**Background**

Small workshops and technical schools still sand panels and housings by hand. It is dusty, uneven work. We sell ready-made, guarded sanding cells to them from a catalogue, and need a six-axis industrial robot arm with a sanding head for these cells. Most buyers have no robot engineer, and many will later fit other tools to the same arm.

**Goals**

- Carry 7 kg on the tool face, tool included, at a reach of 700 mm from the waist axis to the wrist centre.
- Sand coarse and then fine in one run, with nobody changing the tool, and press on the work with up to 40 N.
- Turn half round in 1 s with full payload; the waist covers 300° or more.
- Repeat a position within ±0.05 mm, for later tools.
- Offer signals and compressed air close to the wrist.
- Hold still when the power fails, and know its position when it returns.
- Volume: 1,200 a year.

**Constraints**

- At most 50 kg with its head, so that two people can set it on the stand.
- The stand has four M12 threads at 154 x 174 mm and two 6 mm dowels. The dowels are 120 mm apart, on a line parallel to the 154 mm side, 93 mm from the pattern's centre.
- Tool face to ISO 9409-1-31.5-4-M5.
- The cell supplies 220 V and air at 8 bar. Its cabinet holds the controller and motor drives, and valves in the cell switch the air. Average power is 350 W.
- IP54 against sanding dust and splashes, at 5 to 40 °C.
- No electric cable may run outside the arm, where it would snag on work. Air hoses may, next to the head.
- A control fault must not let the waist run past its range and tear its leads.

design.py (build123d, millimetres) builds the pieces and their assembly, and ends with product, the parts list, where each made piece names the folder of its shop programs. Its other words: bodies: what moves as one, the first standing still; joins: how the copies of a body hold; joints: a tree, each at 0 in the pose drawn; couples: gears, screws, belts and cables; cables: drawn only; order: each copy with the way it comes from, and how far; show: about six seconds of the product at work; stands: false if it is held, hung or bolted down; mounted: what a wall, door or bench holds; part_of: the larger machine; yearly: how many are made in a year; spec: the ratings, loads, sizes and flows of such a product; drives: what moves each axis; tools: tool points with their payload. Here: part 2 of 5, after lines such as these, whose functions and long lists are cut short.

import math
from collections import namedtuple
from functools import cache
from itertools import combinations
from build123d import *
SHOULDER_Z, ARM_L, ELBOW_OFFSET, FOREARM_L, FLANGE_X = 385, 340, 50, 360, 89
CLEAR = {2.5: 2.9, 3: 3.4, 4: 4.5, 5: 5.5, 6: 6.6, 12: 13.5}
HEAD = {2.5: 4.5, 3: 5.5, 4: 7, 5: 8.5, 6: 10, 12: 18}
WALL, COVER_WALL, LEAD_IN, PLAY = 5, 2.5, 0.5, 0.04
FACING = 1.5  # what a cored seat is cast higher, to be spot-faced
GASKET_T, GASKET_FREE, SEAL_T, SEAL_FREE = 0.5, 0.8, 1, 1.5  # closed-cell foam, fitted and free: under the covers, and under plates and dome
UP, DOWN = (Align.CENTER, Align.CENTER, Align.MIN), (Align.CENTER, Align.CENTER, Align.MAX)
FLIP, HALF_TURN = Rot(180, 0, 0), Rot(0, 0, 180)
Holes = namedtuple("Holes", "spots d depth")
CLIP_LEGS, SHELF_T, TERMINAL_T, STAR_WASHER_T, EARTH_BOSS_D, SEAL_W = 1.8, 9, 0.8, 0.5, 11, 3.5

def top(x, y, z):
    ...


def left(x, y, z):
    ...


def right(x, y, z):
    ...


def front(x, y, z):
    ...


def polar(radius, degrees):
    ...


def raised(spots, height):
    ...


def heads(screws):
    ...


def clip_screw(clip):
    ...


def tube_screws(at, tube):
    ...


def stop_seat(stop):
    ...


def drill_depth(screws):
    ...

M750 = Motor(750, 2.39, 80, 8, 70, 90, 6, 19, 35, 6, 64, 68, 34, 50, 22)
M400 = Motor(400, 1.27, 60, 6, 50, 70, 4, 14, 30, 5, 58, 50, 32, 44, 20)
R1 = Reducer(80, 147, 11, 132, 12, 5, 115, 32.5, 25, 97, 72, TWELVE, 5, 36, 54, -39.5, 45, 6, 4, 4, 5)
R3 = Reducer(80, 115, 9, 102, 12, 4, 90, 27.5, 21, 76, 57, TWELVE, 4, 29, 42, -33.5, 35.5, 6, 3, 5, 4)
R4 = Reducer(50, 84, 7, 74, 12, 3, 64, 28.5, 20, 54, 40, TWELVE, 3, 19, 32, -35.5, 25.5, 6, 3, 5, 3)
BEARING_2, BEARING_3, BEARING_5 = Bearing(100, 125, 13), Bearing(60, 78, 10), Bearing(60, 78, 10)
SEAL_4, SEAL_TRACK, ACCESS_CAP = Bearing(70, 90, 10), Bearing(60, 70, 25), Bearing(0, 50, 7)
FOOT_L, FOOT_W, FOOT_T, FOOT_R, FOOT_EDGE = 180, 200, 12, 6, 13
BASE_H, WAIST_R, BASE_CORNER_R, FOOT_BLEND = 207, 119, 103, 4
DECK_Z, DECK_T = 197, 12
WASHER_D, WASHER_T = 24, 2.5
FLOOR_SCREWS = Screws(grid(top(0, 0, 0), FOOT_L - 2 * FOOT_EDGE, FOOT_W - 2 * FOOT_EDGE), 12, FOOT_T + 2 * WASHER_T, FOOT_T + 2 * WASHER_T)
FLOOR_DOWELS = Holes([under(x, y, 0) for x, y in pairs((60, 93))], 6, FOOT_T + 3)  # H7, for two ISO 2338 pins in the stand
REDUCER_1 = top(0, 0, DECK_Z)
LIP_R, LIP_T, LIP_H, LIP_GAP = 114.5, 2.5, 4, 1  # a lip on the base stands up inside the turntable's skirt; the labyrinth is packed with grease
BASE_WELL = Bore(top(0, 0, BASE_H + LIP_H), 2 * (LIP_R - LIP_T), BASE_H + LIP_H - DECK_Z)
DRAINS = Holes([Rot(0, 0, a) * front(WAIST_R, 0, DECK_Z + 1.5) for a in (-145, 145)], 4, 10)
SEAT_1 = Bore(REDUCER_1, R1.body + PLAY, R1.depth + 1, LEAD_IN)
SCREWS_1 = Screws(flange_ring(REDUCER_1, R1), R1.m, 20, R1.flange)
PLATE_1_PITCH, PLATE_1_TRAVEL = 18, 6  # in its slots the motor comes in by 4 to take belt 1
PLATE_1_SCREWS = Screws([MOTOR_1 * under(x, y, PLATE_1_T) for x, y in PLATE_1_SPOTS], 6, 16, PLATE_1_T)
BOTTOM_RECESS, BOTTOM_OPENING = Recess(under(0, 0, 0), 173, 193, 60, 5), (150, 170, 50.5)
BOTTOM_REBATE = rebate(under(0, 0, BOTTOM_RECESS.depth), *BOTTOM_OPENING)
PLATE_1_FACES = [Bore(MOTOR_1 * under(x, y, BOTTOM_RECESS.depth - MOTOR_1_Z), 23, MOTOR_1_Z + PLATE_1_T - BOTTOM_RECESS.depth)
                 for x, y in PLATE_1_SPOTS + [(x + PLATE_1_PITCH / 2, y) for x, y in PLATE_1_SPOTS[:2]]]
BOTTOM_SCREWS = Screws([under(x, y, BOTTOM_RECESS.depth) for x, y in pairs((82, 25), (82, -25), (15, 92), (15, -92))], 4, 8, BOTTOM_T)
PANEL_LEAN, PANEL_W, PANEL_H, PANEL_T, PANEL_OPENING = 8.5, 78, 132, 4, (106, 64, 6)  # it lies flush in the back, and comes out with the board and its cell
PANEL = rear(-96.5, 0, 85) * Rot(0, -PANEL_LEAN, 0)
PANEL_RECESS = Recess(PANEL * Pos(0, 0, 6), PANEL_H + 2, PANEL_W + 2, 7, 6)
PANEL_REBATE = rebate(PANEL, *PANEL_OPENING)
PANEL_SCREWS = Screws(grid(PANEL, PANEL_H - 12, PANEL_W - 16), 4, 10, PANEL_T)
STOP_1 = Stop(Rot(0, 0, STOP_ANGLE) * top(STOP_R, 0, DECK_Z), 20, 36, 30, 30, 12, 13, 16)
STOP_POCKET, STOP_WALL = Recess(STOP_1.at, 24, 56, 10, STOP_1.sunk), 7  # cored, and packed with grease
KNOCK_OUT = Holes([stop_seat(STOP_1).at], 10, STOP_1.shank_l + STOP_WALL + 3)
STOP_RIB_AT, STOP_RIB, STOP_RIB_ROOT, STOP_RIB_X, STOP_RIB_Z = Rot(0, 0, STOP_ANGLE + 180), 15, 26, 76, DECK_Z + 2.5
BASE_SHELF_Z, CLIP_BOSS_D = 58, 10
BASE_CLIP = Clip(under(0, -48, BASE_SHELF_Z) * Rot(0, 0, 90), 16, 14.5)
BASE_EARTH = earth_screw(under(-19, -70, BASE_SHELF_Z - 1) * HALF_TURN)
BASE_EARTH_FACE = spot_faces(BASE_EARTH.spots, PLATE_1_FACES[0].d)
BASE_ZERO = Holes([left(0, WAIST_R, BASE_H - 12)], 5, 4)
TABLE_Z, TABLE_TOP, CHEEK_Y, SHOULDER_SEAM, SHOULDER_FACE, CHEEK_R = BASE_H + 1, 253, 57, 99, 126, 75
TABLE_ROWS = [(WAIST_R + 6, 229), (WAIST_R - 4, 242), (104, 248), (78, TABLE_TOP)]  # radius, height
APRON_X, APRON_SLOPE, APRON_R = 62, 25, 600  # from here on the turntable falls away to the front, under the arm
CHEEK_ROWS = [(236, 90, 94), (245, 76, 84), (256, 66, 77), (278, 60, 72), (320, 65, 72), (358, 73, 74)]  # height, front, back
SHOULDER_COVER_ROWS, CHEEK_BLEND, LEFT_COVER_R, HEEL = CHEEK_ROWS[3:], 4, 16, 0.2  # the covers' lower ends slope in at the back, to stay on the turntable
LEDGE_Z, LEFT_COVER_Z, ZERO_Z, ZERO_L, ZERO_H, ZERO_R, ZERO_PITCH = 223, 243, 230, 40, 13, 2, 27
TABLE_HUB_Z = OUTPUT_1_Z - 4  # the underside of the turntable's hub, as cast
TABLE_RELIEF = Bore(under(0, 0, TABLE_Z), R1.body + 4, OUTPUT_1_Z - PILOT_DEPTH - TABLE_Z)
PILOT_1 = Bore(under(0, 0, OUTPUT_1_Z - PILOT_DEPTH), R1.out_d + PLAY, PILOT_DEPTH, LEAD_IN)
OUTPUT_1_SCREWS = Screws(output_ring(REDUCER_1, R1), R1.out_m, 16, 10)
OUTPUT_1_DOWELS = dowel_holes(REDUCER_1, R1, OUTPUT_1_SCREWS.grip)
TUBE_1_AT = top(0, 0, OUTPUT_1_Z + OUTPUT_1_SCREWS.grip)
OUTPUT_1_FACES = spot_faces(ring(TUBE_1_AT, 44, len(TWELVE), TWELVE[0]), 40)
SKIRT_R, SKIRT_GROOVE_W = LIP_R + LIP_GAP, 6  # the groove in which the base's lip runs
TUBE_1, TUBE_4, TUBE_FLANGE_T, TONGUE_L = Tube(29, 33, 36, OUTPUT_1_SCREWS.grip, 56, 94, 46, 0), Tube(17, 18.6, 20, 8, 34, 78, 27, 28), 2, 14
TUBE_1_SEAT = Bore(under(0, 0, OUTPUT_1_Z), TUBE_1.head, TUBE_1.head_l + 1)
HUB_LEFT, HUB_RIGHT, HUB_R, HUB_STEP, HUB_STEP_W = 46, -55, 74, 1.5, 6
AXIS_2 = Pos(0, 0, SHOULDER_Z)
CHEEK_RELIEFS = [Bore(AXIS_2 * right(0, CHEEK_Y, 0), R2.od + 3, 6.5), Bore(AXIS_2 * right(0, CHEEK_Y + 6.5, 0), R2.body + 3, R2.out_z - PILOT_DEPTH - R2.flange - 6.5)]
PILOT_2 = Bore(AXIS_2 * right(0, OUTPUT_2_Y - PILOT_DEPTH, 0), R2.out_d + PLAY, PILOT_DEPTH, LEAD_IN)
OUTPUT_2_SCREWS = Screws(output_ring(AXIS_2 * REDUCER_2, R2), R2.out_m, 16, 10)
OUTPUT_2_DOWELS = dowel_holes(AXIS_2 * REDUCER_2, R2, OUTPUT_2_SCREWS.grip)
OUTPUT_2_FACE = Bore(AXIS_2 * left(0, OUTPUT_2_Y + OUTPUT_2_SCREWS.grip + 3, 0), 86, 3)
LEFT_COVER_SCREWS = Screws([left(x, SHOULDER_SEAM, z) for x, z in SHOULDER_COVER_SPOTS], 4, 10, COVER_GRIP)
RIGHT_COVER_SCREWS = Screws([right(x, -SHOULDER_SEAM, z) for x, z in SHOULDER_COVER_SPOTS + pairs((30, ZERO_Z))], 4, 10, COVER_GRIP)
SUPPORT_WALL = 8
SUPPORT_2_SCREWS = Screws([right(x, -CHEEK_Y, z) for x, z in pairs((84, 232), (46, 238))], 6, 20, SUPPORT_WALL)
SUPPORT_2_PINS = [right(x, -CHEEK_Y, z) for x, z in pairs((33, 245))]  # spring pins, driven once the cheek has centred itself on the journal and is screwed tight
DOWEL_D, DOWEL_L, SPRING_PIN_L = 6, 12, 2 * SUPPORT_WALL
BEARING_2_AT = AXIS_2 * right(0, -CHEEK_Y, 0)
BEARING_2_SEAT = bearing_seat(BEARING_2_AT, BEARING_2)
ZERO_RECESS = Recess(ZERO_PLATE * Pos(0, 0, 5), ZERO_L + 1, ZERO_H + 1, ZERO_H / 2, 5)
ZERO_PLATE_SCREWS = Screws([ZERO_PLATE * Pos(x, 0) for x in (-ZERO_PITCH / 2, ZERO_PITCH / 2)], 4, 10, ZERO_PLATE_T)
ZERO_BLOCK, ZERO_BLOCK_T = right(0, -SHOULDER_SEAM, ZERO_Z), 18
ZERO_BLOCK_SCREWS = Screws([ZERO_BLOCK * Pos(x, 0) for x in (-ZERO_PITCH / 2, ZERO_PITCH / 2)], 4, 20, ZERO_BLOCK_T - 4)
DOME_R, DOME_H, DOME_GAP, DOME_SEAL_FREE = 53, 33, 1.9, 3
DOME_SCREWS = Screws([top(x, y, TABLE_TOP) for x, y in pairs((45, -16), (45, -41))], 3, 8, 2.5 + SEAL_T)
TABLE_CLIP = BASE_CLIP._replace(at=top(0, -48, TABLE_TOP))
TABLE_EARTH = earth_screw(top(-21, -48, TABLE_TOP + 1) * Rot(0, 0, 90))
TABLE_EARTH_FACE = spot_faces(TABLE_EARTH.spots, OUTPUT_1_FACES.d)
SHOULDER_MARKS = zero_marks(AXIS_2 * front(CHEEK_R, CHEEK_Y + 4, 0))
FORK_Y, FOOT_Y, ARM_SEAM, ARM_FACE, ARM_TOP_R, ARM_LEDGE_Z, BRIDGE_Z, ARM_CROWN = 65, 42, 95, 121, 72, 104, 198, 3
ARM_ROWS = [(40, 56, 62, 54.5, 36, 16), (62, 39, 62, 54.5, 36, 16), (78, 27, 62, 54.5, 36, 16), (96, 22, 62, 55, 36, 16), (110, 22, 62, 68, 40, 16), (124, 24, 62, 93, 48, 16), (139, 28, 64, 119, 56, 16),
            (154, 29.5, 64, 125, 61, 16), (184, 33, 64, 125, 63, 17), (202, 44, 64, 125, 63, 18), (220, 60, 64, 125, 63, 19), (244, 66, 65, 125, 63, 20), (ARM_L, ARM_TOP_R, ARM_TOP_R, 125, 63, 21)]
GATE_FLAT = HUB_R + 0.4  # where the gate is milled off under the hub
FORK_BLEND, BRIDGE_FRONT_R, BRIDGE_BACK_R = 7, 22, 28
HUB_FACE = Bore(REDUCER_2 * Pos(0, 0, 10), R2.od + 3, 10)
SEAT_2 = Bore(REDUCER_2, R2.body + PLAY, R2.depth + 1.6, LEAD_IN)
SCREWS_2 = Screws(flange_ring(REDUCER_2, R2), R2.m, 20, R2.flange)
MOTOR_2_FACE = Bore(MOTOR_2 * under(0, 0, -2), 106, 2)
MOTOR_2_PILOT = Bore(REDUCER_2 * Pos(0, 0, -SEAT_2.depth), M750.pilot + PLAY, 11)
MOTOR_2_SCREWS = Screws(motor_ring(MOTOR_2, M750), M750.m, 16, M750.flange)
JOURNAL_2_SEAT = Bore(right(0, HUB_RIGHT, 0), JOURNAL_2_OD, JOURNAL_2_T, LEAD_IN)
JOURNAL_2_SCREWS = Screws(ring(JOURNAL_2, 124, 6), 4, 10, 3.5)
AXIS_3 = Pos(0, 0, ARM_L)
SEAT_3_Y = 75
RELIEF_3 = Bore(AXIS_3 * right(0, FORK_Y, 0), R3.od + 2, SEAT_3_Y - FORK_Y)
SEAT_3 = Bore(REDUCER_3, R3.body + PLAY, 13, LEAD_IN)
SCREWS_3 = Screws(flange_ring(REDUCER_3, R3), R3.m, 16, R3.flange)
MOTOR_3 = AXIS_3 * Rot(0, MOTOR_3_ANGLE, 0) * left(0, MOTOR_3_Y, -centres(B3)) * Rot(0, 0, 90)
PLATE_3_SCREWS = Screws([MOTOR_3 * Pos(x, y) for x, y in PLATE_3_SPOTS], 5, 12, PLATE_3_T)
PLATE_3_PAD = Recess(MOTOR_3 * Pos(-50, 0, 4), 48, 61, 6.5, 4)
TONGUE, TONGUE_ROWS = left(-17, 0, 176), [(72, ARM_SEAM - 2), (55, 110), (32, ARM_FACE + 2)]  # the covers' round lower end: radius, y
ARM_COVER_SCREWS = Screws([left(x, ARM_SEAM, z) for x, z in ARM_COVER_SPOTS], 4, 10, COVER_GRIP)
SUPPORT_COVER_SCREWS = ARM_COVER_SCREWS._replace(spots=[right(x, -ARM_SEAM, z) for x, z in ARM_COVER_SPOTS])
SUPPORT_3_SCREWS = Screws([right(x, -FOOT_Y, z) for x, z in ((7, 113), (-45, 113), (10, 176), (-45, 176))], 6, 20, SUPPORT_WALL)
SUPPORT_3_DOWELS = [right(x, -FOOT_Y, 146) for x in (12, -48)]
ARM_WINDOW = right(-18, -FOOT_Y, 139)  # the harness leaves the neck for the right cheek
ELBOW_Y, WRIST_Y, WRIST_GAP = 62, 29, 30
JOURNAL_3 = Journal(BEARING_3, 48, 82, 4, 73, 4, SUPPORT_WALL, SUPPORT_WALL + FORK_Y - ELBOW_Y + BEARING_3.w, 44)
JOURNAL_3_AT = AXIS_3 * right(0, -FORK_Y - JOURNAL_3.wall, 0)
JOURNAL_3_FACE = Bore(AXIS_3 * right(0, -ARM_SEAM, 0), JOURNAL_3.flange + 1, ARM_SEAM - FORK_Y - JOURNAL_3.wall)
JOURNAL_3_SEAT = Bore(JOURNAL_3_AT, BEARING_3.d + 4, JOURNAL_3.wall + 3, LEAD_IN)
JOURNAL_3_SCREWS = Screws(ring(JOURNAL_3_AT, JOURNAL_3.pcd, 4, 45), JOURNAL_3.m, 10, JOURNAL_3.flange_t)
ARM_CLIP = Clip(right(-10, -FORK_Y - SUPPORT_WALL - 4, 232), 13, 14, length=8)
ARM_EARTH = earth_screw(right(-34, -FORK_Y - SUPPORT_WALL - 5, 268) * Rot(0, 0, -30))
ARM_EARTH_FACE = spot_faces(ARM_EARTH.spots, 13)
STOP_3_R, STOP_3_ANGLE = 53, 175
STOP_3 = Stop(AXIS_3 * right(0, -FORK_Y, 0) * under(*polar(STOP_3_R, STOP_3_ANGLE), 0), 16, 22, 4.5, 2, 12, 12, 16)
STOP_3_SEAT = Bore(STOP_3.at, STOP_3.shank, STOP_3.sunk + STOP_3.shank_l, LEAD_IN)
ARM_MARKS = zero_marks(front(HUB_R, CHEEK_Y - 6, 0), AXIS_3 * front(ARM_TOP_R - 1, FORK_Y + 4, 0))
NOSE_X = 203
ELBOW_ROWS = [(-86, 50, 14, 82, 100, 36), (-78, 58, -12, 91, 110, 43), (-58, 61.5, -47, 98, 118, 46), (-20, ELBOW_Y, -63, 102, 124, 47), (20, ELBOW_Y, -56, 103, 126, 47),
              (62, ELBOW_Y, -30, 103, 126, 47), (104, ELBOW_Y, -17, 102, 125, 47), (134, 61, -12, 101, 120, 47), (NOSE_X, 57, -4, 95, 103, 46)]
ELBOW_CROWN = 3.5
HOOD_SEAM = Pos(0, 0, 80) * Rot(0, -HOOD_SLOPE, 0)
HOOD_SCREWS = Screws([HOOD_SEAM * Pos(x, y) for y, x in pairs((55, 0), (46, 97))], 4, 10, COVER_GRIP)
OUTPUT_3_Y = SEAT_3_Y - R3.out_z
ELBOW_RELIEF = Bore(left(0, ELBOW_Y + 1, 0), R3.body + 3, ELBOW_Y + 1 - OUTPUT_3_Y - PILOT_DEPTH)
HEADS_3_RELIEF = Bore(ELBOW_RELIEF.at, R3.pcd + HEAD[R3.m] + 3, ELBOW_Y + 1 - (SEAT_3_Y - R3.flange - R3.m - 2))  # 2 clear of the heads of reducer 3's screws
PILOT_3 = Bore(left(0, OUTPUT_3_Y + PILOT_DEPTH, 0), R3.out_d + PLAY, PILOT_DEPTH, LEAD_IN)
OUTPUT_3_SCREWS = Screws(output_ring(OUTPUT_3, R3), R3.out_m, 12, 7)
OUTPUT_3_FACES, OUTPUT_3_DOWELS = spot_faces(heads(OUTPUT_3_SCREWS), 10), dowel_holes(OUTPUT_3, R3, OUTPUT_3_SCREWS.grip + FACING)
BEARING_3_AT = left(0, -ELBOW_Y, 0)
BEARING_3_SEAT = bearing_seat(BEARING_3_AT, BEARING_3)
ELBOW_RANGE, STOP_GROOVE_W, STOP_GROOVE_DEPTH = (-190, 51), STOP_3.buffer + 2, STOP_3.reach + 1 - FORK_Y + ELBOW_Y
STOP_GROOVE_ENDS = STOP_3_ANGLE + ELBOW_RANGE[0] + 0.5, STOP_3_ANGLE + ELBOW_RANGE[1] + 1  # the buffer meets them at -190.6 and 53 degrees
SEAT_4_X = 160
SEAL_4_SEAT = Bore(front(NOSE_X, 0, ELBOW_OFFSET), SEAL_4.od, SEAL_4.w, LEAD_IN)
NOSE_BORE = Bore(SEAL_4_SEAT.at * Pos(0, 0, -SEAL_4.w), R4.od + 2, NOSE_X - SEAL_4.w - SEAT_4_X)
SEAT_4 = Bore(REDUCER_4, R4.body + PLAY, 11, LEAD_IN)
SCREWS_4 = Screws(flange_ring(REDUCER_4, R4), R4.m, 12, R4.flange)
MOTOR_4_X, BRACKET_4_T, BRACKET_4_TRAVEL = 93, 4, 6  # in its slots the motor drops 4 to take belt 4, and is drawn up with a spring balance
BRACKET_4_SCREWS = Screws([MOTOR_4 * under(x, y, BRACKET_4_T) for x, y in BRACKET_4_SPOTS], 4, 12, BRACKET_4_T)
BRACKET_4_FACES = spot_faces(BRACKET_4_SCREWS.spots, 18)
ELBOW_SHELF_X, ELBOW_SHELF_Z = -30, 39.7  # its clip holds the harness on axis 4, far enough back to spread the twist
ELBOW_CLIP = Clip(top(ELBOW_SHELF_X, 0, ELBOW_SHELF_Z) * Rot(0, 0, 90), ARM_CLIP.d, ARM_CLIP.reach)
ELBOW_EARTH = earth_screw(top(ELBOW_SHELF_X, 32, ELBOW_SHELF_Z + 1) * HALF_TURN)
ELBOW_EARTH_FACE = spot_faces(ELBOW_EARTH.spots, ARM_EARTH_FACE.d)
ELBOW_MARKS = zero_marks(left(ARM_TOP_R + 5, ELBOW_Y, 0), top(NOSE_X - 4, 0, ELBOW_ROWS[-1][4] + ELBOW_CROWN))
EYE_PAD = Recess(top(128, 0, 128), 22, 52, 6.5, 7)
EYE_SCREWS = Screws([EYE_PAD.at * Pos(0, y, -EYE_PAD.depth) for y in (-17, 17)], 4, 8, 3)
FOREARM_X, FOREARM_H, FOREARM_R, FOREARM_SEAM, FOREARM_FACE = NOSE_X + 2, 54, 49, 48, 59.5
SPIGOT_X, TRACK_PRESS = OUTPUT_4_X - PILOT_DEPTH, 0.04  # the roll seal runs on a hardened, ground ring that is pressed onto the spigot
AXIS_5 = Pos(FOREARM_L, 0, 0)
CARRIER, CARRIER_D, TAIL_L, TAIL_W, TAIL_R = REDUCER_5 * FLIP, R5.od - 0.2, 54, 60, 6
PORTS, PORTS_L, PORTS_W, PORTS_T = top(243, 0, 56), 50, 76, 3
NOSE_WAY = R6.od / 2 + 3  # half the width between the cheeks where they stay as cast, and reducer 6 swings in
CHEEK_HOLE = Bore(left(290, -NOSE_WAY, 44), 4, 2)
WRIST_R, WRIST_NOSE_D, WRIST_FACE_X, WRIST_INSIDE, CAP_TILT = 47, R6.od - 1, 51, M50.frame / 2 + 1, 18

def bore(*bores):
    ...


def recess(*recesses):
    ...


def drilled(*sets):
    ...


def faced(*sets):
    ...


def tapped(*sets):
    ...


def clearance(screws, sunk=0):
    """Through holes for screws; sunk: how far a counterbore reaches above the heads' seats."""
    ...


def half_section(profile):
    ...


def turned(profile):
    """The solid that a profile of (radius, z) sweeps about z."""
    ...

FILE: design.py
def pad_face(at, w, h, r):
    face = Face.make_rect(w, h)
    return face.fillet_2d(r, face.vertices()).moved(at)


def rounded_face(points, radii):
    """A flat polygon; radii gives each corner's radius, or 0."""
    face = Face(Wire.make_polygon(points))
    for point, r in zip(points, radii):
        if r:
            face = face.fillet_2d(r, [face.vertices().sort_by_distance(point)[0]])
    return face


def post(at, d, length, mode=Mode.ADD):
    """A round boss, or with SUBTRACT a cored hole, from a place, or from each of a list, along its z."""
    with Locations(at):
        Cylinder(d / 2, abs(length), align=UP if length > 0 else DOWN, mode=mode)


def block(x, y, z, mode=Mode.ADD):
    with Locations((x[0], y[0], z[0])):
        Box(x[1] - x[0], y[1] - y[0], z[1] - z[0], align=Align.MIN, mode=mode)


def edges_at(builder, y):
    return [e for e in builder.edges() if all(abs((e @ t).Y - y) < 0.01 for t in (0, 0.5, 1))]


def row_at(rows, x):
    """A section's sizes at x, on a curve through the rows that never overshoots them."""
    k = max(i for i, row in enumerate(rows[:-1]) if row[0] <= x or i == 0)

    def rate(i, j):
        return (rows[i + 1][j] - rows[i][j]) / (rows[i + 1][0] - rows[i][0])

    def slope(i, j):
        p, q = rate(max(i - 1, 0), j), rate(min(i, len(rows) - 2), j)
        return 2 * p * q / (p + q) if p * q > 0 else 0

    a, b = rows[k], rows[k + 1]
    h = b[0] - a[0]
    t = (x - a[0]) / h
    return [(1 + 2 * t) * (1 - t) ** 2 * a[j] + t * (1 - t) ** 2 * h * slope(k, j) + t * t * (3 - 2 * t) * b[j] + t * t * (t - 1) * h * slope(k + 1, j) for j in range(1, len(a))]


def cheek_face(rows, y, inset, bottom=None, corner=0):
    """A shoulder cheek's outline at y: flanks through rows of (height, front, back), and a round top about axis 2."""
    height, fore, aft = rows[0]
    rows = [*([(bottom, fore, aft - HEEL * (height - bottom))] if bottom else []), *rows, (SHOULDER_Z, CHEEK_R, CHEEK_R)]
    fore, aft = ([Vector(side * (row[k] - inset), y, row[0]) for row in rows] for k, side in ((1, 1), (2, -1)))
    steps = [row[0] for row in rows]
    crown = Edge.make_three_point_arc(fore[-1], (0, y, SHOULDER_Z + CHEEK_R - inset), aft[-1])
    face = Face(Wire([Edge.make_line(aft[0], fore[0]), Edge.make_spline(fore, parameters=steps), crown, Edge.make_spline(aft, parameters=steps)]))
    return face.fillet_2d(corner, face.vertices().group_by(Axis.Z)[0]) if corner else face


def support_side(joint, seam, ledge):
    """Keeps what lies between a right cheek's joint and its cover; its foot stands clear of the ledge, with draft."""
    outline = [(joint, ledge + 0.5), (seam, ledge + 0.5 + (seam - joint) / 45), (seam, 470), (joint, 470)]
    extrude(Face(Wire.make_polygon([(-130, -y, z) for y, z in outline])), 260, dir=(1, 0, 0), mode=Mode.INTERSECT)


def cover_bosses(screws, height):
    """Cut from a cover's room: the hollow bosses round its sunk screws."""
    with Locations(*screws.spots), Locations((0, 0, -1)):
        Cone(HEAD[screws.m] / 2 + 2.4, HEAD[screws.m] / 2 + 2.4 + height / 40, height, align=UP, mode=Mode.SUBTRACT)


def cover_scallops(screws, height, gap=GASKET_T):
    """The sunk seats and holes of a cover's screws, and the collars that stand through the gasket and set its squeeze."""
    hole, seat = CLEAR[screws.m] / 2, HEAD[screws.m] / 2 + 0.5
    with Locations(*screws.spots):
        Cylinder(hole + 1, gap + 1, align=UP)
        add(turned([(0, -1), (hole, -1), (hole, gap), (hole + 0.1, screws.grip), (seat, screws.grip), (seat + height / 40, height), (0, height)]), mode=Mode.SUBTRACT)


def clip_pad(clip, height):
    """Cut from a room: the pad under a P-clip and its screw."""
    length = clip.reach + clip.m + 6
    extrude(pad_face(clip.at * Pos(length / 2 - 4, 0), length, clip.width, clip.width / 3), -height, mode=Mode.SUBTRACT)


def earth_boss(screws, height, mode=Mode.SUBTRACT):
    """Cut from a room: the boss that is faced for an earth lug."""
    post(screws.spots[0] * Pos(0, 0, FACING), EARTH_BOSS_D, -height - FACING, mode)


def hollowed(skin, room):
    with BuildPart() as shell:
        add(skin)
        add(room, mode=Mode.SUBTRACT)
    return shell.part


def gasket(cover, seam):
    """The foam under a cover's rim, a little wider than it, lying on z = 0 of the seam at its free thickness."""
    rims = [f for f in cover.moved(seam.inverse()).faces().filter_by(Plane.XY) if abs(f.center().Z - GASKET_T) < 0.01]
    rim = max(rims, key=lambda f: f.area)
    *holes, opening = rim.inner_wires().sort_by(SortBy.LENGTH)
    box = opening.bounding_box()
    (x, y, _), sx, sy = box.center(), 1 - 3.5 / box.size.X, 1 - 3.5 / box.size.Y
    narrowed = opening.transform_geometry(Matrix([[sx, 0, 0, x - sx * x], [0, sy, 0, y - sy * y], [0, 0, 1, 0]]))
    collars, collar_d = raised([Pos(hole.bounding_box().center()) for hole in holes], -2), holes[0].bounding_box().size.X
    with BuildPart() as inside:
        extrude(Face(narrowed).moved(Pos(0, 0, -1)), 2, dir=(0, 0, 1))
        post(collars, collar_d + 7, 4, Mode.SUBTRACT)
    with BuildPart() as seal:
        extrude(Face(rim.outer_wire()).moved(Pos(0, 0, -GASKET_T)), GASKET_FREE, dir=(0, 0, 1))
        add(inside.part, mode=Mode.SUBTRACT)
        post(collars, collar_d + 0.2, 4, Mode.SUBTRACT)
    return seal.part


# ================================================================ base
def base_face(z, inset):
    """The base's section: a full oval inside the foot, which grows to the waist's circle."""
    t = (z - FOOT_T) / (BASE_H - FOOT_T)
    points = []
    for degrees in range(0, 361, 15):
        c, s = polar(1, degrees)
        oval = FOOT_L / 2 * c * c + FOOT_W / 2 * s * s - 0.5
        low = oval + (BASE_CORNER_R - (FOOT_L + FOOT_W) / 4) * (2 * c * s) ** 2
        points.append(Vector(*polar(low + (WAIST_R - low) * t - inset, degrees), z))
    quarters, steps = [points[k:k + 7] for k in range(0, 24, 6)], [math.radians(degrees) for degrees in range(0, 91, 15)]
    return Face(Wire([Edge.make_spline(q, [(-end.Y, end.X, 0) for end in (q[0], q[-1])], parameters=steps, scale=False) for q in quarters]))


@cache
def base_skin():
    with BuildPart() as skin:
        loft([base_face(FOOT_T + rise * FOOT_BLEND, -flare * FOOT_BLEND) for rise, flare in ((-0.1, 1), (0.4, 0.35), (1.6, -0.1))])  # the wall's blend into the foot
        extrude(pad_face(Pos(), FOOT_L, FOOT_W, FOOT_R), 2 * FOOT_T, mode=Mode.INTERSECT)
        post(FLOOR_SCREWS.spots, WASHER_D + 1, 2 * FOOT_T, Mode.SUBTRACT)
        loft([base_face(FOOT_T - 1, 0), base_face(BASE_H, 0)], ruled=True)
        extrude(pad_face(Pos(), FOOT_L, FOOT_W, FOOT_R), FOOT_T)
        extrude(pad_face(PANEL * Pos(0, 0, 2), PANEL_H + 1, PANEL_W + 1, 6.5), -10)
        post(top(0, 0, BASE_H), 2 * LIP_R, LIP_H)
    return skin.part


@cache
def base_room():
    with BuildPart() as room:
        loft([base_face(FOOT_T + 2, WALL), base_face(DECK_Z - 6, WALL)], ruled=True)
        with Locations(REDUCER_1):  # the deck is thicker round the reducer and under the stop
            add(turned([(0, -DECK_T), (76, -DECK_T), (90, -5), (0, -5)]), mode=Mode.SUBTRACT)
        for width, depth in ((STOP_POCKET.h, STOP_1.sunk), (STOP_1.shank + STOP_WALL, STOP_1.sunk + STOP_1.shank_l)):
            extrude(pad_face(STOP_1.at * Pos(10, 0), STOP_POCKET.w + 2 * STOP_WALL + 20, width + 2 * STOP_WALL, 16), -depth - STOP_WALL, mode=Mode.SUBTRACT)
        extrude(pad_face(PANEL * Pos(-2, 0, 6), PANEL_H + 12, PANEL_W + 8, 8), -17, mode=Mode.SUBTRACT)
        block((-7.5, 7.5), (-110, -40), (BASE_SHELF_Z, BASE_SHELF_Z + WALL), Mode.SUBTRACT)  # shelf for the harness clip and the earth screw: as thick as the wall, with a boss for each thread
        block((-26, 0), (-110, -63), (BASE_SHELF_Z, BASE_SHELF_Z + WALL), Mode.SUBTRACT)
        post(clip_screw(BASE_CLIP).spots, CLIP_BOSS_D, -SHELF_T, Mode.SUBTRACT)
        earth_boss(BASE_EARTH, SHELF_T - 1)
        for spot in PLATE_1_SCREWS.spots[:2]:  # columns for motor 1's plate
            extrude(pad_face(spot * Pos(PLATE_1_PITCH / 2, 0, 2), PLATE_1_PITCH + 16, 16, 7.9), -60, mode=Mode.SUBTRACT)
        extrude(pad_face(top(0, 0, -8), *BOTTOM_OPENING), FOOT_T + 12)
        extrude(pad_face(PANEL * Pos(0, 0, 10), *PANEL_OPENING), -26)
        post(top(0, 0, DECK_Z - DECK_T - 1), R1.body - 5, 32)
        post(top(0, 0, DECK_Z + 2.5), BASE_WELL.d - 5, 16)
        extrude(pad_face(STOP_POCKET.at * Pos(0, 0, 4), STOP_POCKET.w, STOP_POCKET.h, STOP_POCKET.r), -STOP_POCKET.depth - 4)
    return room.part

def make_base():
    with BuildPart() as base:
        add(hollowed(base_skin(), base_room()))
        bore(BASE_WELL, SEAT_1, stop_seat(STOP_1), *PLATE_1_FACES)
        recess(BOTTOM_RECESS, BOTTOM_REBATE, PANEL_RECESS, PANEL_REBATE)
        tapped(SCREWS_1, PLATE_1_SCREWS, BOTTOM_SCREWS, PANEL_SCREWS, clip_screw(BASE_CLIP), BASE_EARTH)
        faced(BASE_EARTH_FACE)
        drilled(KNOCK_OUT, FLOOR_DOWELS, DRAINS, BASE_ZERO)
        clearance(FLOOR_SCREWS._replace(grip=FOOT_T))
    return base.part


# ================================================================ shoulder
def shoulder_inset(y):
    return (abs(y) - CHEEK_Y) / 30


def shoulder_cheek(y0, y1, inset=0, bottom=None, rows=CHEEK_ROWS, corner=0):
    return [cheek_face(rows, y, shoulder_inset(y) + inset, bottom, corner) for y in (y0, y1)]


def apron(wall):
    """Cut from the turntable: the shallow cone by which its front falls away."""
    (x0, z0), (x1, z1) = ((APRON_R + x, TABLE_TOP - wall - z) for x, z in (polar(s, APRON_SLOPE) for s in (-20, 80)))
    with Locations(Pos(APRON_X - APRON_R, 0) * Rot(0, 0, -15)):
        add(Solid.revolve(half_section([(x0, z0), (x1, z1), (x1, z0)]), 30, Axis.Z), mode=Mode.SUBTRACT)


@cache
def shoulder_body():
    """The turntable with both cheeks, before the right one is parted from it."""
    with BuildPart() as body:
        revolve(half_section([(0, TABLE_Z), (TABLE_ROWS[0][0], TABLE_Z), *TABLE_ROWS, (0, TABLE_TOP)]), Axis.Z)
        apron(0)
        for side in (1, -1):
            loft(shoulder_cheek(side * CHEEK_Y, side * SHOULDER_SEAM), ruled=True)
        revolve(half_section([(WAIST_R, 200), (WAIST_R, 245), (WAIST_R + 20, 300), (200, 300), (200, 200)]), Axis.Z, mode=Mode.SUBTRACT)
    return body.part


@cache
def shoulder_skin():
    with BuildPart() as skin:
        add(shoulder_body())
        block((-130, 130), (-130, -CHEEK_Y), (LEDGE_Z, 470), Mode.SUBTRACT)
        block((-130, 130), (SHOULDER_SEAM, 130), (LEFT_COVER_Z - 0.5, 470), Mode.SUBTRACT)
        fillet([e for e in edges_at(skin, CHEEK_Y) if TABLE_TOP - 8 < e.center().Z < TABLE_TOP + 1], CHEEK_BLEND)
        lug = [(110, TABLE_Z + 8), (WAIST_R + 2, TABLE_Z + 8), (WAIST_R + 2, TABLE_Z - 4), (WAIST_R + 7, TABLE_Z - 4), (WAIST_R + 7, 222), (110, 228)]
        extrude(Face(Wire.make_polygon([(x, 0, z) for x, z in lug])), 11, both=True, taper=2)  # zero pointer over the waist seam
        with Locations(STOP_RIB_AT):  # meets the waist's stop
            block((STOP_RIB_X, SKIRT_R - SKIRT_GROOVE_W + FACING), (-STOP_RIB / 2, STOP_RIB / 2), (STOP_RIB_Z, TABLE_Z))
        earth_boss(TABLE_EARTH, 2, Mode.ADD)
    return skin.part


@cache
def table_room():
    with BuildPart() as room:
        revolve(half_section([(54, TABLE_HUB_Z), (54, TABLE_TOP - 7), (100, 241), (WAIST_R - 6, 234), (WAIST_R - 6, 195), (0, 195), (0, TABLE_HUB_Z)]), Axis.Z)
        apron(7)
        block((-130, 130), (-130, 7 - CHEEK_Y), (LEDGE_Z - 6, 260), Mode.SUBTRACT)
        post(SUPPORT_2_SCREWS.spots + SUPPORT_2_PINS, 15, -20, Mode.SUBTRACT)
        block((-24, 24), (WAIST_R - 16, 130), (ZERO_Z - 9, 260), Mode.SUBTRACT)
        with Locations(STOP_RIB_AT):  # the stop's rib, and its root, which passes 2 over the pin
            for t, z in ((STOP_RIB, STOP_RIB_Z), (STOP_RIB_ROOT, DECK_Z + STOP_1.reach + 2)):
                block((STOP_RIB_X, 120), (-t / 2, t / 2), (z, 260), Mode.SUBTRACT)
            block((0, STOP_RIB_X), (-STOP_RIB_ROOT / 2, STOP_RIB_ROOT / 2), (TABLE_HUB_Z, 260), Mode.SUBTRACT)  # over reducer 1's screws the root runs on into the hub
        for spot in clip_screw(TABLE_CLIP).spots + TABLE_EARTH.spots + DOME_SCREWS.spots[:2]:
            post(spot, 12, -16, Mode.SUBTRACT)
        post(top(0, 0, 210), TUBE_1.head - 6, 30)
        post(TUBE_1_AT * Pos(0, 0, FACING), 86, 30)
    return room.part


@cache
def cheek_room():
    with BuildPart() as room:
        loft(shoulder_cheek(CHEEK_Y + 7, SHOULDER_SEAM + 6, 6, 250, SHOULDER_COVER_ROWS, LEFT_COVER_R - 6), ruled=True)
        with Locations(AXIS_2 * left(0, 0, 0)):  # the plate that reducer 2 drives
            hub = OUTPUT_2_FACE.at.position.Y - 1
            add(turned([(0, CHEEK_Y), (CHEEK_R + 1, CHEEK_Y), (CHEEK_R + 1, hub - 10), (64, hub - 10), (50, hub), (0, hub)]), mode=Mode.SUBTRACT)
        for spot in LEFT_COVER_SCREWS.spots:
            post(spot * Pos(0, 0, 8), 12, -50 if spot.position.Z > SHOULDER_Z - CHEEK_R else -22, Mode.SUBTRACT)
        post(AXIS_2 * left(0, CHEEK_Y - 6, 0), 46, 40)
        for b in (*CHEEK_RELIEFS, PILOT_2):
            post(AXIS_2 * left(0, CHEEK_Y - 6, 0), b.d - 5, b.at.position.Y + b.depth + 3.5 - CHEEK_Y)
    return room.part


def make_shoulder():
    with BuildPart() as shoulder:
        add(hollowed(hollowed(shoulder_skin(), table_room()), cheek_room()))
        bore(TABLE_RELIEF, PILOT_1, TUBE_1_SEAT, *CHEEK_RELIEFS, PILOT_2, OUTPUT_2_FACE)
        recess(ZERO_RECESS)
        clearance(OUTPUT_1_SCREWS)
        clearance(OUTPUT_2_SCREWS)
        tapped(LEFT_COVER_SCREWS, SUPPORT_2_SCREWS, ZERO_PLATE_SCREWS, DOME_SCREWS, clip_screw(TABLE_CLIP), TABLE_EARTH, tube_screws(TUBE_1_AT, TUBE_1))
        faced(OUTPUT_1_FACES, TABLE_EARTH_FACE, SHOULDER_MARKS)
        drilled(Holes(SUPPORT_2_PINS, DOWEL_D, SPRING_PIN_L / 2 + 2), OUTPUT_1_DOWELS, OUTPUT_2_DOWELS)
        groove = [(SKIRT_R, DECK_Z), (SKIRT_R, TABLE_Z + LIP_H), (SKIRT_R - SKIRT_GROOVE_W, TABLE_Z + LIP_H), (SKIRT_R - SKIRT_GROOVE_W, DECK_Z)]
        add(turned(groove), mode=Mode.SUBTRACT)
    return shoulder.part


@cache
def shoulder_support_skin():
    with BuildPart() as skin:
        add(shoulder_body())
        support_side(CHEEK_Y, SHOULDER_SEAM, LEDGE_Z)
    return skin.part


@cache
def shoulder_support_room():
    with BuildPart() as room:
        loft(shoulder_cheek(-CHEEK_Y - SUPPORT_WALL, -SHOULDER_SEAM - 6, 6, LEDGE_Z + 7, SHOULDER_COVER_ROWS), ruled=True)
        post(BEARING_2_AT, 2 * CHEEK_R + 2, BEARING_2.w + 4, Mode.SUBTRACT)
        post(raised(RIGHT_COVER_SCREWS.spots + ZERO_BLOCK_SCREWS.spots, 8), 12, -50, Mode.SUBTRACT)
        extrude(pad_face(ZERO_BLOCK * Pos(0, 0, 8), ZERO_L + 16, ZERO_H + 16, 6), -14, mode=Mode.SUBTRACT)  # carries the gasket round the zero block
        post(BEARING_2_AT * Pos(0, 0, -6), BEARING_2.od - 8, 40)
        extrude(pad_face(right(0, 6 - CHEEK_Y, TABLE_TOP + 14), 56, 26, 10), 20)  # the harness comes in from the dome
    return room.part


def make_shoulder_support():
    with BuildPart() as support:
        add(hollowed(shoulder_support_skin(), shoulder_support_room()))
        bore(BEARING_2_SEAT)
        clearance(SUPPORT_2_SCREWS, sunk=SHOULDER_SEAM - CHEEK_Y)
        tapped(RIGHT_COVER_SCREWS, ZERO_BLOCK_SCREWS)
        drilled(Holes([spot * FLIP for spot in SUPPORT_2_PINS], DOWEL_D, SUPPORT_WALL + 1))
    return support.part


def shoulder_cover_body(side, bottom, wall, corner=0):
    """A shoulder cover's skin, or with wall its room: a bevelled cheek under a crown that grows out of the turntable."""
    stations = [(SHOULDER_SEAM + GASKET_T - bool(wall), 1.4), (113, 5), (SHOULDER_FACE + 1, 12)]
    crown = [(215, WAIST_R - 0.6, WAIST_R - 0.5), (270, 146, 122.5), (340, 186, 126), (410, 205, SHOULDER_FACE), (475, 205, 124)]  # height, half axes
    with BuildPart() as body:
        loft([cheek_face(SHOULDER_COVER_ROWS, side * y, inset + 1.05 * wall, bottom + wall + inset / 6, corner) for y, inset in stations])
        ovals = []
        for z, a, b in crown:
            half = [Vector(*(v * w for v, w in zip(polar(1, side * t), (a - wall, b - wall))), z) for t in range(30, 151, 15)]
            ovals.append(Face(Wire([Edge.make_spline(half, parameters=list(range(len(half)))), Edge.make_line(half[-1], half[0])])))
        loft(ovals, mode=Mode.INTERSECT)
    return body.part


@cache
def left_cover_parts():
    with BuildPart() as skin:
        add(shoulder_cover_body(1, LEFT_COVER_Z, 0, LEFT_COVER_R))
        cover_scallops(LEFT_COVER_SCREWS, 32)
    with BuildPart() as room:
        add(shoulder_cover_body(1, LEFT_COVER_Z, COVER_WALL, LEFT_COVER_R - COVER_WALL))
        cover_bosses(LEFT_COVER_SCREWS, 32)
    return skin.part, room.part


@cache
def right_cover_parts():
    def notch(grow):
        faces = [pad_face(ZERO_BLOCK * Pos(0, -8, z), ZERO_L + 2 + 2 * g, ZERO_H + 18 + 2 * g, 3 + g) for z, g in ((-2, grow), (30, grow + 1))]
        loft(faces, ruled=True, mode=Mode.SUBTRACT)

    with BuildPart() as skin:
        add(shoulder_cover_body(-1, LEDGE_Z + 1.5, 0))
        notch(0)
        cover_scallops(RIGHT_COVER_SCREWS, 32)
    with BuildPart() as room:
        add(shoulder_cover_body(-1, LEDGE_Z + 1.5, COVER_WALL))
        notch(1.5 * COVER_WALL)
        cover_bosses(RIGHT_COVER_SCREWS, 32)
    return skin.part, room.part


@cache
def make_left_shoulder_cover():
    return hollowed(*left_cover_parts())


@cache
def make_right_shoulder_cover():
    return hollowed(*right_cover_parts())


def dome_body(wall):
    def plan(z, inset):
        r, y = DOME_R - inset - wall, DOME_GAP - CHEEK_Y - 5 * bool(wall)
        return Face(Wire([Edge.make_three_point_arc((r, 0, z), (0, r, z), (-r, 0, z)), *Wire.make_polygon([(-r, 0, z), (-r, y + inset / 12, z), (r, y + inset / 12, z), (r, 0, z)], close=False).edges()]))

    with BuildPart() as body:
        loft([plan(TABLE_TOP + SEAL_T - 1.5 * bool(wall), 0), plan(TABLE_TOP + DOME_H - wall, 4)], ruled=True)
        fillet([e for e in body.edges().group_by(Axis.Z)[-1] if e.center().Y > 8 - CHEEK_Y], 18 - wall)
    return body.part


@cache
def dome_parts():
    with BuildPart() as skin:
        add(dome_body(0))
        cover_scallops(DOME_SCREWS, 36, SEAL_T)
    with BuildPart() as room:
        add(dome_body(COVER_WALL))
        cover_bosses(DOME_SCREWS, 36)
    return skin.part, room.part


def make_cable_dome():
    return hollowed(*dome_parts())


def make_dome_gasket():
    """Lies on the turntable, under the dome's rim and round its collars."""
    depth = CHEEK_Y - DOME_GAP
    with BuildPart() as seal:
        with BuildSketch():
            for r, mode in ((DOME_R, Mode.ADD), (DOME_R - 6, Mode.SUBTRACT)):
                with Locations((0, -depth)):
                    SlotCenterToCenter(2 * depth, 2 * r, 90, mode=mode)
            with Locations(*(tuple(spot.position)[:2] for spot in DOME_SCREWS.spots)):
                Circle(6.5)
                Circle(CLEAR[DOME_SCREWS.m] / 2 + 1.1, mode=Mode.SUBTRACT)
            split(bisect_by=Plane.XZ.offset(depth), keep=Keep.BOTTOM)
        extrude(amount=SEAL_FREE)
    return seal.part


def make_dome_arch_gasket():
    """Stuck to the dome's open edge, it is squeezed by the shoulder support; its feet press on the turntable, and on the ends of the dome's gasket."""
    sole = -SEAL_FREE - 0.5
    with BuildPart() as seal:
        with BuildSketch():
            for inset, mode in ((0, Mode.ADD), (5, Mode.SUBTRACT)):
                foot, head, h = DOME_R + 0.5 - inset, DOME_R - 3.5 - inset / 1.1, DOME_H + 0.5 - inset
                add(rounded_face([(foot, sole), (head, h), (-head, h), (-foot, sole)], [0, 18 - inset, 18 - inset, 0]), mode=mode)
        extrude(amount=DOME_SEAL_FREE)
    return seal.part


# ================================================================ upper arm
def arm_half(z, wall):
    """The left half of the arm's section, from the front round to the back: crowned faces, bevels and a flat side."""
    here, ahead = row_at(ARM_ROWS, z), row_at(ARM_ROWS, min(z + 1, ARM_L))
    f, b, w = (v - wall * math.hypot(1, n - v) for v, n in zip(here[:3], ahead))
    edge, drop = here[3] - wall / 3, here[4] - wall / 2
    fore, aft = ([(x + ARM_CROWN, 0), (x, edge), (x - 0.3 * drop, (edge + w) / 2), (x - drop, w)] for x in (f, b))
    return [Vector(x, y, z) for x, y in fore] + [Vector(-x, y, z) for x, y in aft[::-1]]


def arm_face(z, wall):
    a = arm_half(z, wall)
    b = [Vector(p.X, -p.Y, z) for p in a]
    arc, line = Edge.make_three_point_arc, Edge.make_line
    return Face(Wire([arc(b[1], a[0], a[1]), arc(*a[1:4]), line(a[3], a[4]), arc(*a[4:7]), arc(a[6], a[7], b[6]), arc(b[6], b[5], b[4]), line(b[4], b[3]), arc(b[3], b[2], b[1])]))


@cache
def arm_body(wall):
    """The arm with both covers: it bows backward over the hub, and ends round about axis 3."""
    with BuildPart() as body:
        loft([arm_face(z, wall) for z in range(ARM_ROWS[0][0], ARM_L + 1, 10)])
        fore = arm_face(ARM_L, wall).split(Plane.YZ, Keep.TOP)
        revolve(fore, Axis((0, 0, ARM_L), (0, -1, 0)), 180)
    return body.part


def arm_gap(wall):
    """Cut from the arm: the fork's gap over the rounded bridge, which blends into both cheeks."""
    z, y = BRIDGE_Z - wall, FORK_Y + 1.2 * wall
    points = [(x, -y, h) for x, h in [(-90, 150), (wall - 76, 150), (wall - 58, z), (20 - wall / 2, z), (45 - wall, 150), (90, 150), (90, 430), (-90, 430)]]
    gap = Solid.extrude(rounded_face(points, [0, 0, BRIDGE_BACK_R - wall, BRIDGE_FRONT_R - wall, 0, 0, 0, 0]), (0, 2 * y, 0))
    corners = [e for e in gap.edges() if abs(e.center().Y) > 1 and 151 < e.center().Z <= z]
    add(gap.fillet(FORK_BLEND + wall, corners), mode=Mode.SUBTRACT)


@cache
def upper_arm_skin():
    with BuildPart() as skin:
        add(arm_body(0))
        arm_gap(0)
        block((-90, 90), (ARM_SEAM, 130), (0, 430), Mode.SUBTRACT)
        block((-90, 90), (-130, -FOOT_Y), (ARM_LEDGE_Z, 430), Mode.SUBTRACT)
        post(left(0, HUB_LEFT, 0), 2 * CHEEK_R + 4, 60, Mode.SUBTRACT)  # room for the shoulder's cheeks
        post(right(0, HUB_RIGHT, 0), 2 * CHEEK_R + 4, 60, Mode.SUBTRACT)
        with Locations(left(0, 0, 0)):
            step = [(HUB_R - HUB_STEP - 0.2, HUB_RIGHT), (HUB_R - HUB_STEP, HUB_RIGHT + HUB_STEP_W), (HUB_R, HUB_RIGHT + HUB_STEP_W)]  # the ring beside the right cheek
            add(turned([(0, HUB_RIGHT), *step, (HUB_R + 1.2, 0), (HUB_R, HUB_LEFT), (0, HUB_LEFT)]))
        block((HUB_R - 8, HUB_R - 0.2), (HUB_LEFT - 6, CHEEK_Y - 2), (-5, 5))
    return skin.part


@cache
def upper_arm_room():
    with BuildPart() as room:
        add(arm_body(WALL))
        arm_gap(WALL)
        block((-90, 90), (ARM_SEAM + 6, 130), (0, 430), Mode.SUBTRACT)
        block((-90, 90), (-130, SUPPORT_WALL - FOOT_Y), (ARM_LEDGE_Z - 7, 430), Mode.SUBTRACT)
        post(left(0, HUB_LEFT - 28, 0), 2 * CHEEK_R + 16, 90, Mode.SUBTRACT)
        post(right(0, HUB_RIGHT + 18, 0), 2 * CHEEK_R + 16, 60, Mode.SUBTRACT)
        post(AXIS_3 * left(0, FORK_Y, 0), R3.od + 22, SEAT_3_Y + SEAT_3.depth - 1 - FORK_Y, Mode.SUBTRACT)
        extrude(pad_face(PLATE_3_PAD.at * Pos(-3, 0, -2), PLATE_3_PAD.w - 12, PLATE_3_PAD.h - 10, 8), -20, mode=Mode.SUBTRACT)
        post(raised(ARM_COVER_SCREWS.spots, 8), 12, -34, Mode.SUBTRACT)
        post(SUPPORT_3_SCREWS.spots + SUPPORT_3_DOWELS, 15, -21, Mode.SUBTRACT)
        extrude(pad_face(MOTOR_3 * Pos(0, 0, 15), M400.frame + 3, M400.frame + 1.5, 9), -26)
        post(MOTOR_3, 1.03 * M400.frame + 2, -30)
        extrude(pad_face(ARM_WINDOW * Pos(0, 0, 8), 36, 32, 12), -20)
        with Locations(left(0, 0, 0)):  # motor 2's room, its wall, and reducer 2's seat
            add(turned([(0, HUB_RIGHT - 8), (56, HUB_RIGHT - 8), (56, HUB_RIGHT + 20), (HUB_R - WALL, HUB_RIGHT + 26), (HUB_R - WALL, 12), (60, 18), (32, 18), (32, 31), (54, 31), (54, HUB_LEFT + 8), (0, HUB_LEFT + 8)]))
        post(AXIS_3 * left(0, FORK_Y - 6, 0), R3.body - 5, 34)
    return room.part


def make_upper_arm():
    with BuildPart() as arm:
        add(hollowed(upper_arm_skin(), upper_arm_room()))
        bore(HUB_FACE, SEAT_2, MOTOR_2_FACE, MOTOR_2_PILOT, JOURNAL_2_SEAT, RELIEF_3, SEAT_3)
        recess(PLATE_3_PAD)
        block((-20, 20), (HUB_RIGHT, HUB_LEFT), (-HUB_R - 5, -GATE_FLAT), Mode.SUBTRACT)
        tapped(SCREWS_2, JOURNAL_2_SCREWS, SCREWS_3, PLATE_3_SCREWS, ARM_COVER_SCREWS, SUPPORT_3_SCREWS)
        post(raised(MOTOR_2_SCREWS.spots, 1), M750.m, -13, Mode.SUBTRACT)
        drilled(Holes(SUPPORT_3_DOWELS, DOWEL_D, DOWEL_L / 2 + 2))
        faced(ARM_MARKS)
    return arm.part


@cache
def arm_support_skin():
    with BuildPart() as skin:
        add(arm_body(0))
        arm_gap(0)
        support_side(FOOT_Y, ARM_SEAM, ARM_LEDGE_Z)
    return skin.part


@cache
def arm_support_room():
    with BuildPart() as room:
        add(arm_body(WALL))
        block((-90, 90), (-ARM_SEAM - 6, -FOOT_Y - SUPPORT_WALL), (122, 430), Mode.INTERSECT)
        block((-90, 90), (-FORK_Y - SUPPORT_WALL, 0), (BRIDGE_Z - 12, 430), Mode.SUBTRACT)
        arm_gap(WALL)
        post(JOURNAL_3_AT * Pos(0, 0, -1), JOURNAL_3.flange, 3, Mode.SUBTRACT)
        post(raised(SUPPORT_COVER_SCREWS.spots, 8), 12, -60, Mode.SUBTRACT)
        clip_pad(ARM_CLIP, 6)
        earth_boss(ARM_EARTH, 7)
        post(STOP_3.at, STOP_3.shank + 2 * STOP_WALL, -STOP_3_SEAT.depth - 12, Mode.SUBTRACT)
        post(JOURNAL_3_AT * Pos(0, 0, 6), JOURNAL_3_SEAT.d - 5, -20)
        extrude(pad_face(ARM_WINDOW * Pos(0, 0, -6), 36, 32, 12), 20)
    return room.part


def make_arm_support():
    with BuildPart() as support:
        add(hollowed(arm_support_skin(), arm_support_room()))
        bore(JOURNAL_3_FACE, JOURNAL_3_SEAT, STOP_3_SEAT)
        clearance(SUPPORT_3_SCREWS, sunk=ARM_SEAM - FOOT_Y)
        tapped(SUPPORT_COVER_SCREWS, JOURNAL_3_SCREWS, clip_screw(ARM_CLIP), ARM_EARTH)
        faced(ARM_EARTH_FACE)
        drilled(Holes([spot * FLIP for spot in SUPPORT_3_DOWELS], DOWEL_D, DOWEL_L / 2 + 2))
    return support.part

def cover_tongue(wall):
    """Cut from an arm cover: the corners of its lower end."""
    crown = [Vector(r - 0.6 * wall, 0, y - 0.8 * wall) for r, y in TONGUE_ROWS]
    corner = Face(Wire([Edge.make_three_point_arc(*crown), *Wire.make_polygon([crown[2], (110, 0, crown[2].Z), (110, 0, crown[0].Z), crown[0]], close=False).edges()]))
    add(Solid.revolve(corner, 180, Axis.Z).moved(TONGUE), mode=Mode.SUBTRACT)


@cache
def arm_cover_parts():
    with BuildPart() as skin:
        add(arm_body(0))
        block((-90, 90), (ARM_SEAM + GASKET_T, ARM_FACE), (0, 430), Mode.INTERSECT)
        cover_tongue(0)
        cover_scallops(ARM_COVER_SCREWS, 32)
    with BuildPart() as room:
        add(arm_body(COVER_WALL))
        block((-90, 90), (ARM_SEAM + GASKET_T - 1, ARM_FACE - COVER_WALL), (0, 430), Mode.INTERSECT)
        cover_tongue(COVER_WALL)
        cover_bosses(ARM_COVER_SCREWS, 32)
    return skin.part, room.part


@cache
def make_left_arm_cover():
    return hollowed(*arm_cover_parts())


def make_right_arm_cover():
    with BuildPart() as cover:
        add(make_left_arm_cover())
        mirror(about=Plane.XZ, mode=Mode.REPLACE)
    return cover.part


# ================================================================ elbow
def elbow_face(x, wall):
    """Flat sides that lean in above the axis, a bevel up to the crowned top, and a keel for draft between rounded lower corners."""
    here, ahead = row_at(ELBOW_ROWS, x), row_at(ELBOW_ROWS, x + 1)
    w, z0, zs, zt, wt = (v + way * wall * min(math.hypot(1, n - v), 3 if way > 0 else 1.6) for v, n, way in zip(here, ahead, (-1, 1, -0.3, -1, -0.5)))
    half = [(0, z0 - 2.5), (w - 10, z0), (w - 2.8, z0 + 3.2), (w, z0 + 10), (w, 40), (w - 1.6, zs), (w - 2, zs + 2), (w - 3, zs + 4), (wt + 3.5, zt - 2.6), (wt + 1, zt - 0.8), (wt - 2, zt), (0, zt + ELBOW_CROWN)]
    a, b = ([Vector(x, s * y, z) for y, z in half] for s in (1, -1))
    arc, line = Edge.make_three_point_arc, Edge.make_line
    up, down = ([line(*p[0:2]), arc(*p[1:4]), line(*p[3:5]), line(*p[4:6]), arc(*p[5:8]), line(*p[7:9]), arc(*p[8:11])] for p in (a, b))
    return Face(Wire([*up, arc(a[10], a[11], b[10]), *down[::-1]]))


@cache
def elbow_body(wall, end):
    start = ELBOW_ROWS[0][0] + wall
    with BuildPart() as body:
        loft([elbow_face(start + (end - start) * math.sin(math.pi / 2 * k / 17) ** 2, wall) for k in range(18)])
    return body.part


@cache
def elbow_skin():
    with BuildPart() as skin:
        add(elbow_body(0, NOSE_X))
        split(bisect_by=Plane(HOOD_SEAM), keep=Keep.BOTTOM)
    return skin.part


@cache
def elbow_room():
    with BuildPart() as room:
        add(elbow_body(WALL, NOSE_X - SEAL_4.w - 2))
        block((SEAT_4_X - 10, SEAT_4_X + 2.5), (-70, 70), (-30, 130), Mode.SUBTRACT)  # the wall that carries reducer 4
        post(left(0, OUTPUT_3_Y - OUTPUT_3_SCREWS.grip - FACING, 0), R3.body + 12, 20, Mode.SUBTRACT)
        post(HEADS_3_RELIEF.at, HEADS_3_RELIEF.d + 2 * WALL, -HEADS_3_RELIEF.depth - WALL, Mode.SUBTRACT)
        post(BEARING_3_AT, BEARING_3.od + 14, BEARING_3.w + 4, Mode.SUBTRACT)
        post(BEARING_3_AT, 2 * (STOP_3_R + WALL) + STOP_GROOVE_W, STOP_GROOVE_DEPTH + 4, Mode.SUBTRACT)
        post(raised(BRACKET_4_SCREWS.spots, FACING), 13, -15, Mode.SUBTRACT)  # lugs for motor 4's bracket
        for y in ((-70, -35), (35, 70)):
            block((MOTOR_4_X + 6, MOTOR_4_X + 14), y, (68, 93), Mode.SUBTRACT)
        for spot in HOOD_SCREWS.spots:
            extrude(pad_face(spot * Pos(0, math.copysign(10, spot.position.Y), 12), 12, 32, 5.9), -26, mode=Mode.SUBTRACT)
        extrude(pad_face(EYE_PAD.at, EYE_PAD.w + 2 * WALL, EYE_PAD.h + 2 * WALL, EYE_PAD.r + WALL), -EYE_PAD.depth - WALL, mode=Mode.SUBTRACT)  # the roof dips under the clamp base's seat
        post(EYE_SCREWS.spots, 3 * EYE_SCREWS.m, -drill_depth(EYE_SCREWS) - EYE_SCREWS.m, Mode.SUBTRACT)
        block((ELBOW_SHELF_X - 7, ELBOW_SHELF_X + 7), (-5, 70), (ELBOW_SHELF_Z - SHELF_T, ELBOW_SHELF_Z), Mode.SUBTRACT)  # shelf for the harness clip and the earth screw
        earth_boss(ELBOW_EARTH, 2)
        block((MOTOR_4_X - 9, MOTOR_4_X + BRACKET_4_T + 9), (-33, 33), (100, 135))
        post(BEARING_3_AT * Pos(0, 0, -8), BEARING_3.od - 6, 30)
        post(left(0, 40, 0), 36, 30)
        post(front(SEAT_4_X - 12, 0, ELBOW_OFFSET), R4.body - 5, 20)
        post(front(SEAT_4_X + 2.5, 0, ELBOW_OFFSET), R4.od - 3, 50)
    return room.part


def make_elbow():
    with BuildPart() as elbow:
        add(hollowed(elbow_skin(), elbow_room()))
        bore(HEADS_3_RELIEF, ELBOW_RELIEF, PILOT_3, BEARING_3_SEAT, SEAL_4_SEAT, NOSE_BORE, SEAT_4)
        with BuildSketch(Plane(BEARING_3_SEAT.at)):
            start, end = STOP_GROOVE_ENDS
            SlotArc(Edge.make_three_point_arc(*(polar(STOP_3_R, a) for a in (start, (start + end) / 2, end))), STOP_GROOVE_W)
        extrude(amount=STOP_GROOVE_DEPTH, both=True, mode=Mode.SUBTRACT)
        recess(EYE_PAD)
        faced(OUTPUT_3_FACES, BRACKET_4_FACES, ELBOW_EARTH_FACE, ELBOW_MARKS)
        clearance(OUTPUT_3_SCREWS)
        tapped(SCREWS_4, BRACKET_4_SCREWS, HOOD_SCREWS, EYE_SCREWS, clip_screw(ELBOW_CLIP), ELBOW_EARTH)
        drilled(OUTPUT_3_DOWELS)
    return elbow.part


def hood_grooves(wall):
    """The rear screws lie in grooves that open to the sides."""
    for spot in heads(HOOD_SCREWS)[:2]:
        at, w = spot * Pos(0, math.copysign(7, spot.position.Y), 0.5 - 3 * wall), HEAD[HOOD_SCREWS.m] + 1.4 + 2 * wall
        loft([pad_face(at * Pos(0, 0, z), w + z / 20, w + 14 + z / 20, w / 2 - 0.2) for z in (0, 60)], ruled=True, mode=Mode.SUBTRACT)


@cache
def hood_parts():
    with BuildPart() as skin:
        add(elbow_body(0, NOSE_X))
        split(bisect_by=Plane(HOOD_SEAM).offset(GASKET_T), keep=Keep.TOP)
        cover_scallops(HOOD_SCREWS, 60)
        hood_grooves(0)
    with BuildPart() as room:
        add(elbow_body(COVER_WALL, SEAT_4_X))
        split(bisect_by=Plane(HOOD_SEAM).offset(GASKET_T - 1), keep=Keep.TOP)
        cover_bosses(HOOD_SCREWS, 60)
        hood_grooves(2.2)
    return skin.part, room.part


@cache
def make_elbow_hood():
    """The hood stands on its seam."""
    return hollowed(*(part.moved(HOOD_SEAM.inverse()) for part in hood_parts()))


# ================================================================ forearm
def forearm_face(y, inset, back):
    """The forearm's side outline at y: it tapers from its back to the round end about axis 5."""
    h, r = FOREARM_H - inset, FOREARM_R - inset
    x, z = polar(r, 90 - math.degrees(math.atan((FOREARM_H - FOREARM_R) / (FOREARM_L - FOREARM_X))))
    ends = [(FOREARM_L + x, y, z), (back, y, h), (back, y, -h), (FOREARM_L + x, y, -z)]
    return Face(Wire([*Wire.make_polygon(ends, close=False).edges(), Edge.make_three_point_arc(ends[3], (FOREARM_L + r, y, 0), ends[0])]))


def wrist_gap(wall):
    """The room in which the wrist and its nose swing; the round pads on both sides of it are milled."""
    r = WRIST_R + 3.5 + wall
    x, z = polar(r, 173)
    slope = [(FOREARM_L + x, z), (FOREARM_L + x - 14 - wall / 2, z + 24), (271 - 1.6 * wall, 58), (420, 58)]
    y = NOSE_WAY + wall
    points = [(a, -y, b) for a, b in slope] + [(a, -y, -b) for a, b in slope[::-1]]
    with BuildPart() as gap:
        extrude(Face(Wire([*Wire.make_polygon(points, close=False).edges(), Edge.make_three_point_arc(points[-1], (FOREARM_L - r, -y, 0), points[0])])), 2 * y, dir=(0, 1, 0))
        if not wall:
            for side in (left, right):
                post(AXIS_5 * side(0, 0, 0) * Pos(0, 0, WRIST_GAP), 2 * FOREARM_R - 3, 10, Mode.SUBTRACT)
                extrude(pad_face(AXIS_5 * side(0, 0, 0) * Pos(-TAIL_L, 0, WRIST_GAP + 2), TAIL_L, TAIL_W - 2, TAIL_R), 10, mode=Mode.SUBTRACT)  # under the screws of carrier and clip
    return gap.part


@cache
def forearm_skin():
    with BuildPart() as skin:
        loft([forearm_face(y, inset, FOREARM_X) for y, inset in ((-FOREARM_SEAM, 1.5), (0, -0.5), (FOREARM_SEAM, 1.5))])
        add(wrist_gap(0), mode=Mode.SUBTRACT)
        bore(CHEEK_HOLE)
        extrude(pad_face(PORTS, PORTS_L + 2, PORTS_W + 2, 5), -10)
        with Locations(front(SPIGOT_X, 0, 0)):
            r = (SEAL_TRACK.d + TRACK_PRESS) / 2
            add(turned([(0, 0), (r - LEAD_IN, 0), (r, LEAD_IN), (r, FOREARM_X - SPIGOT_X + 1), (0, FOREARM_X - SPIGOT_X + 1)]))
    return skin.part
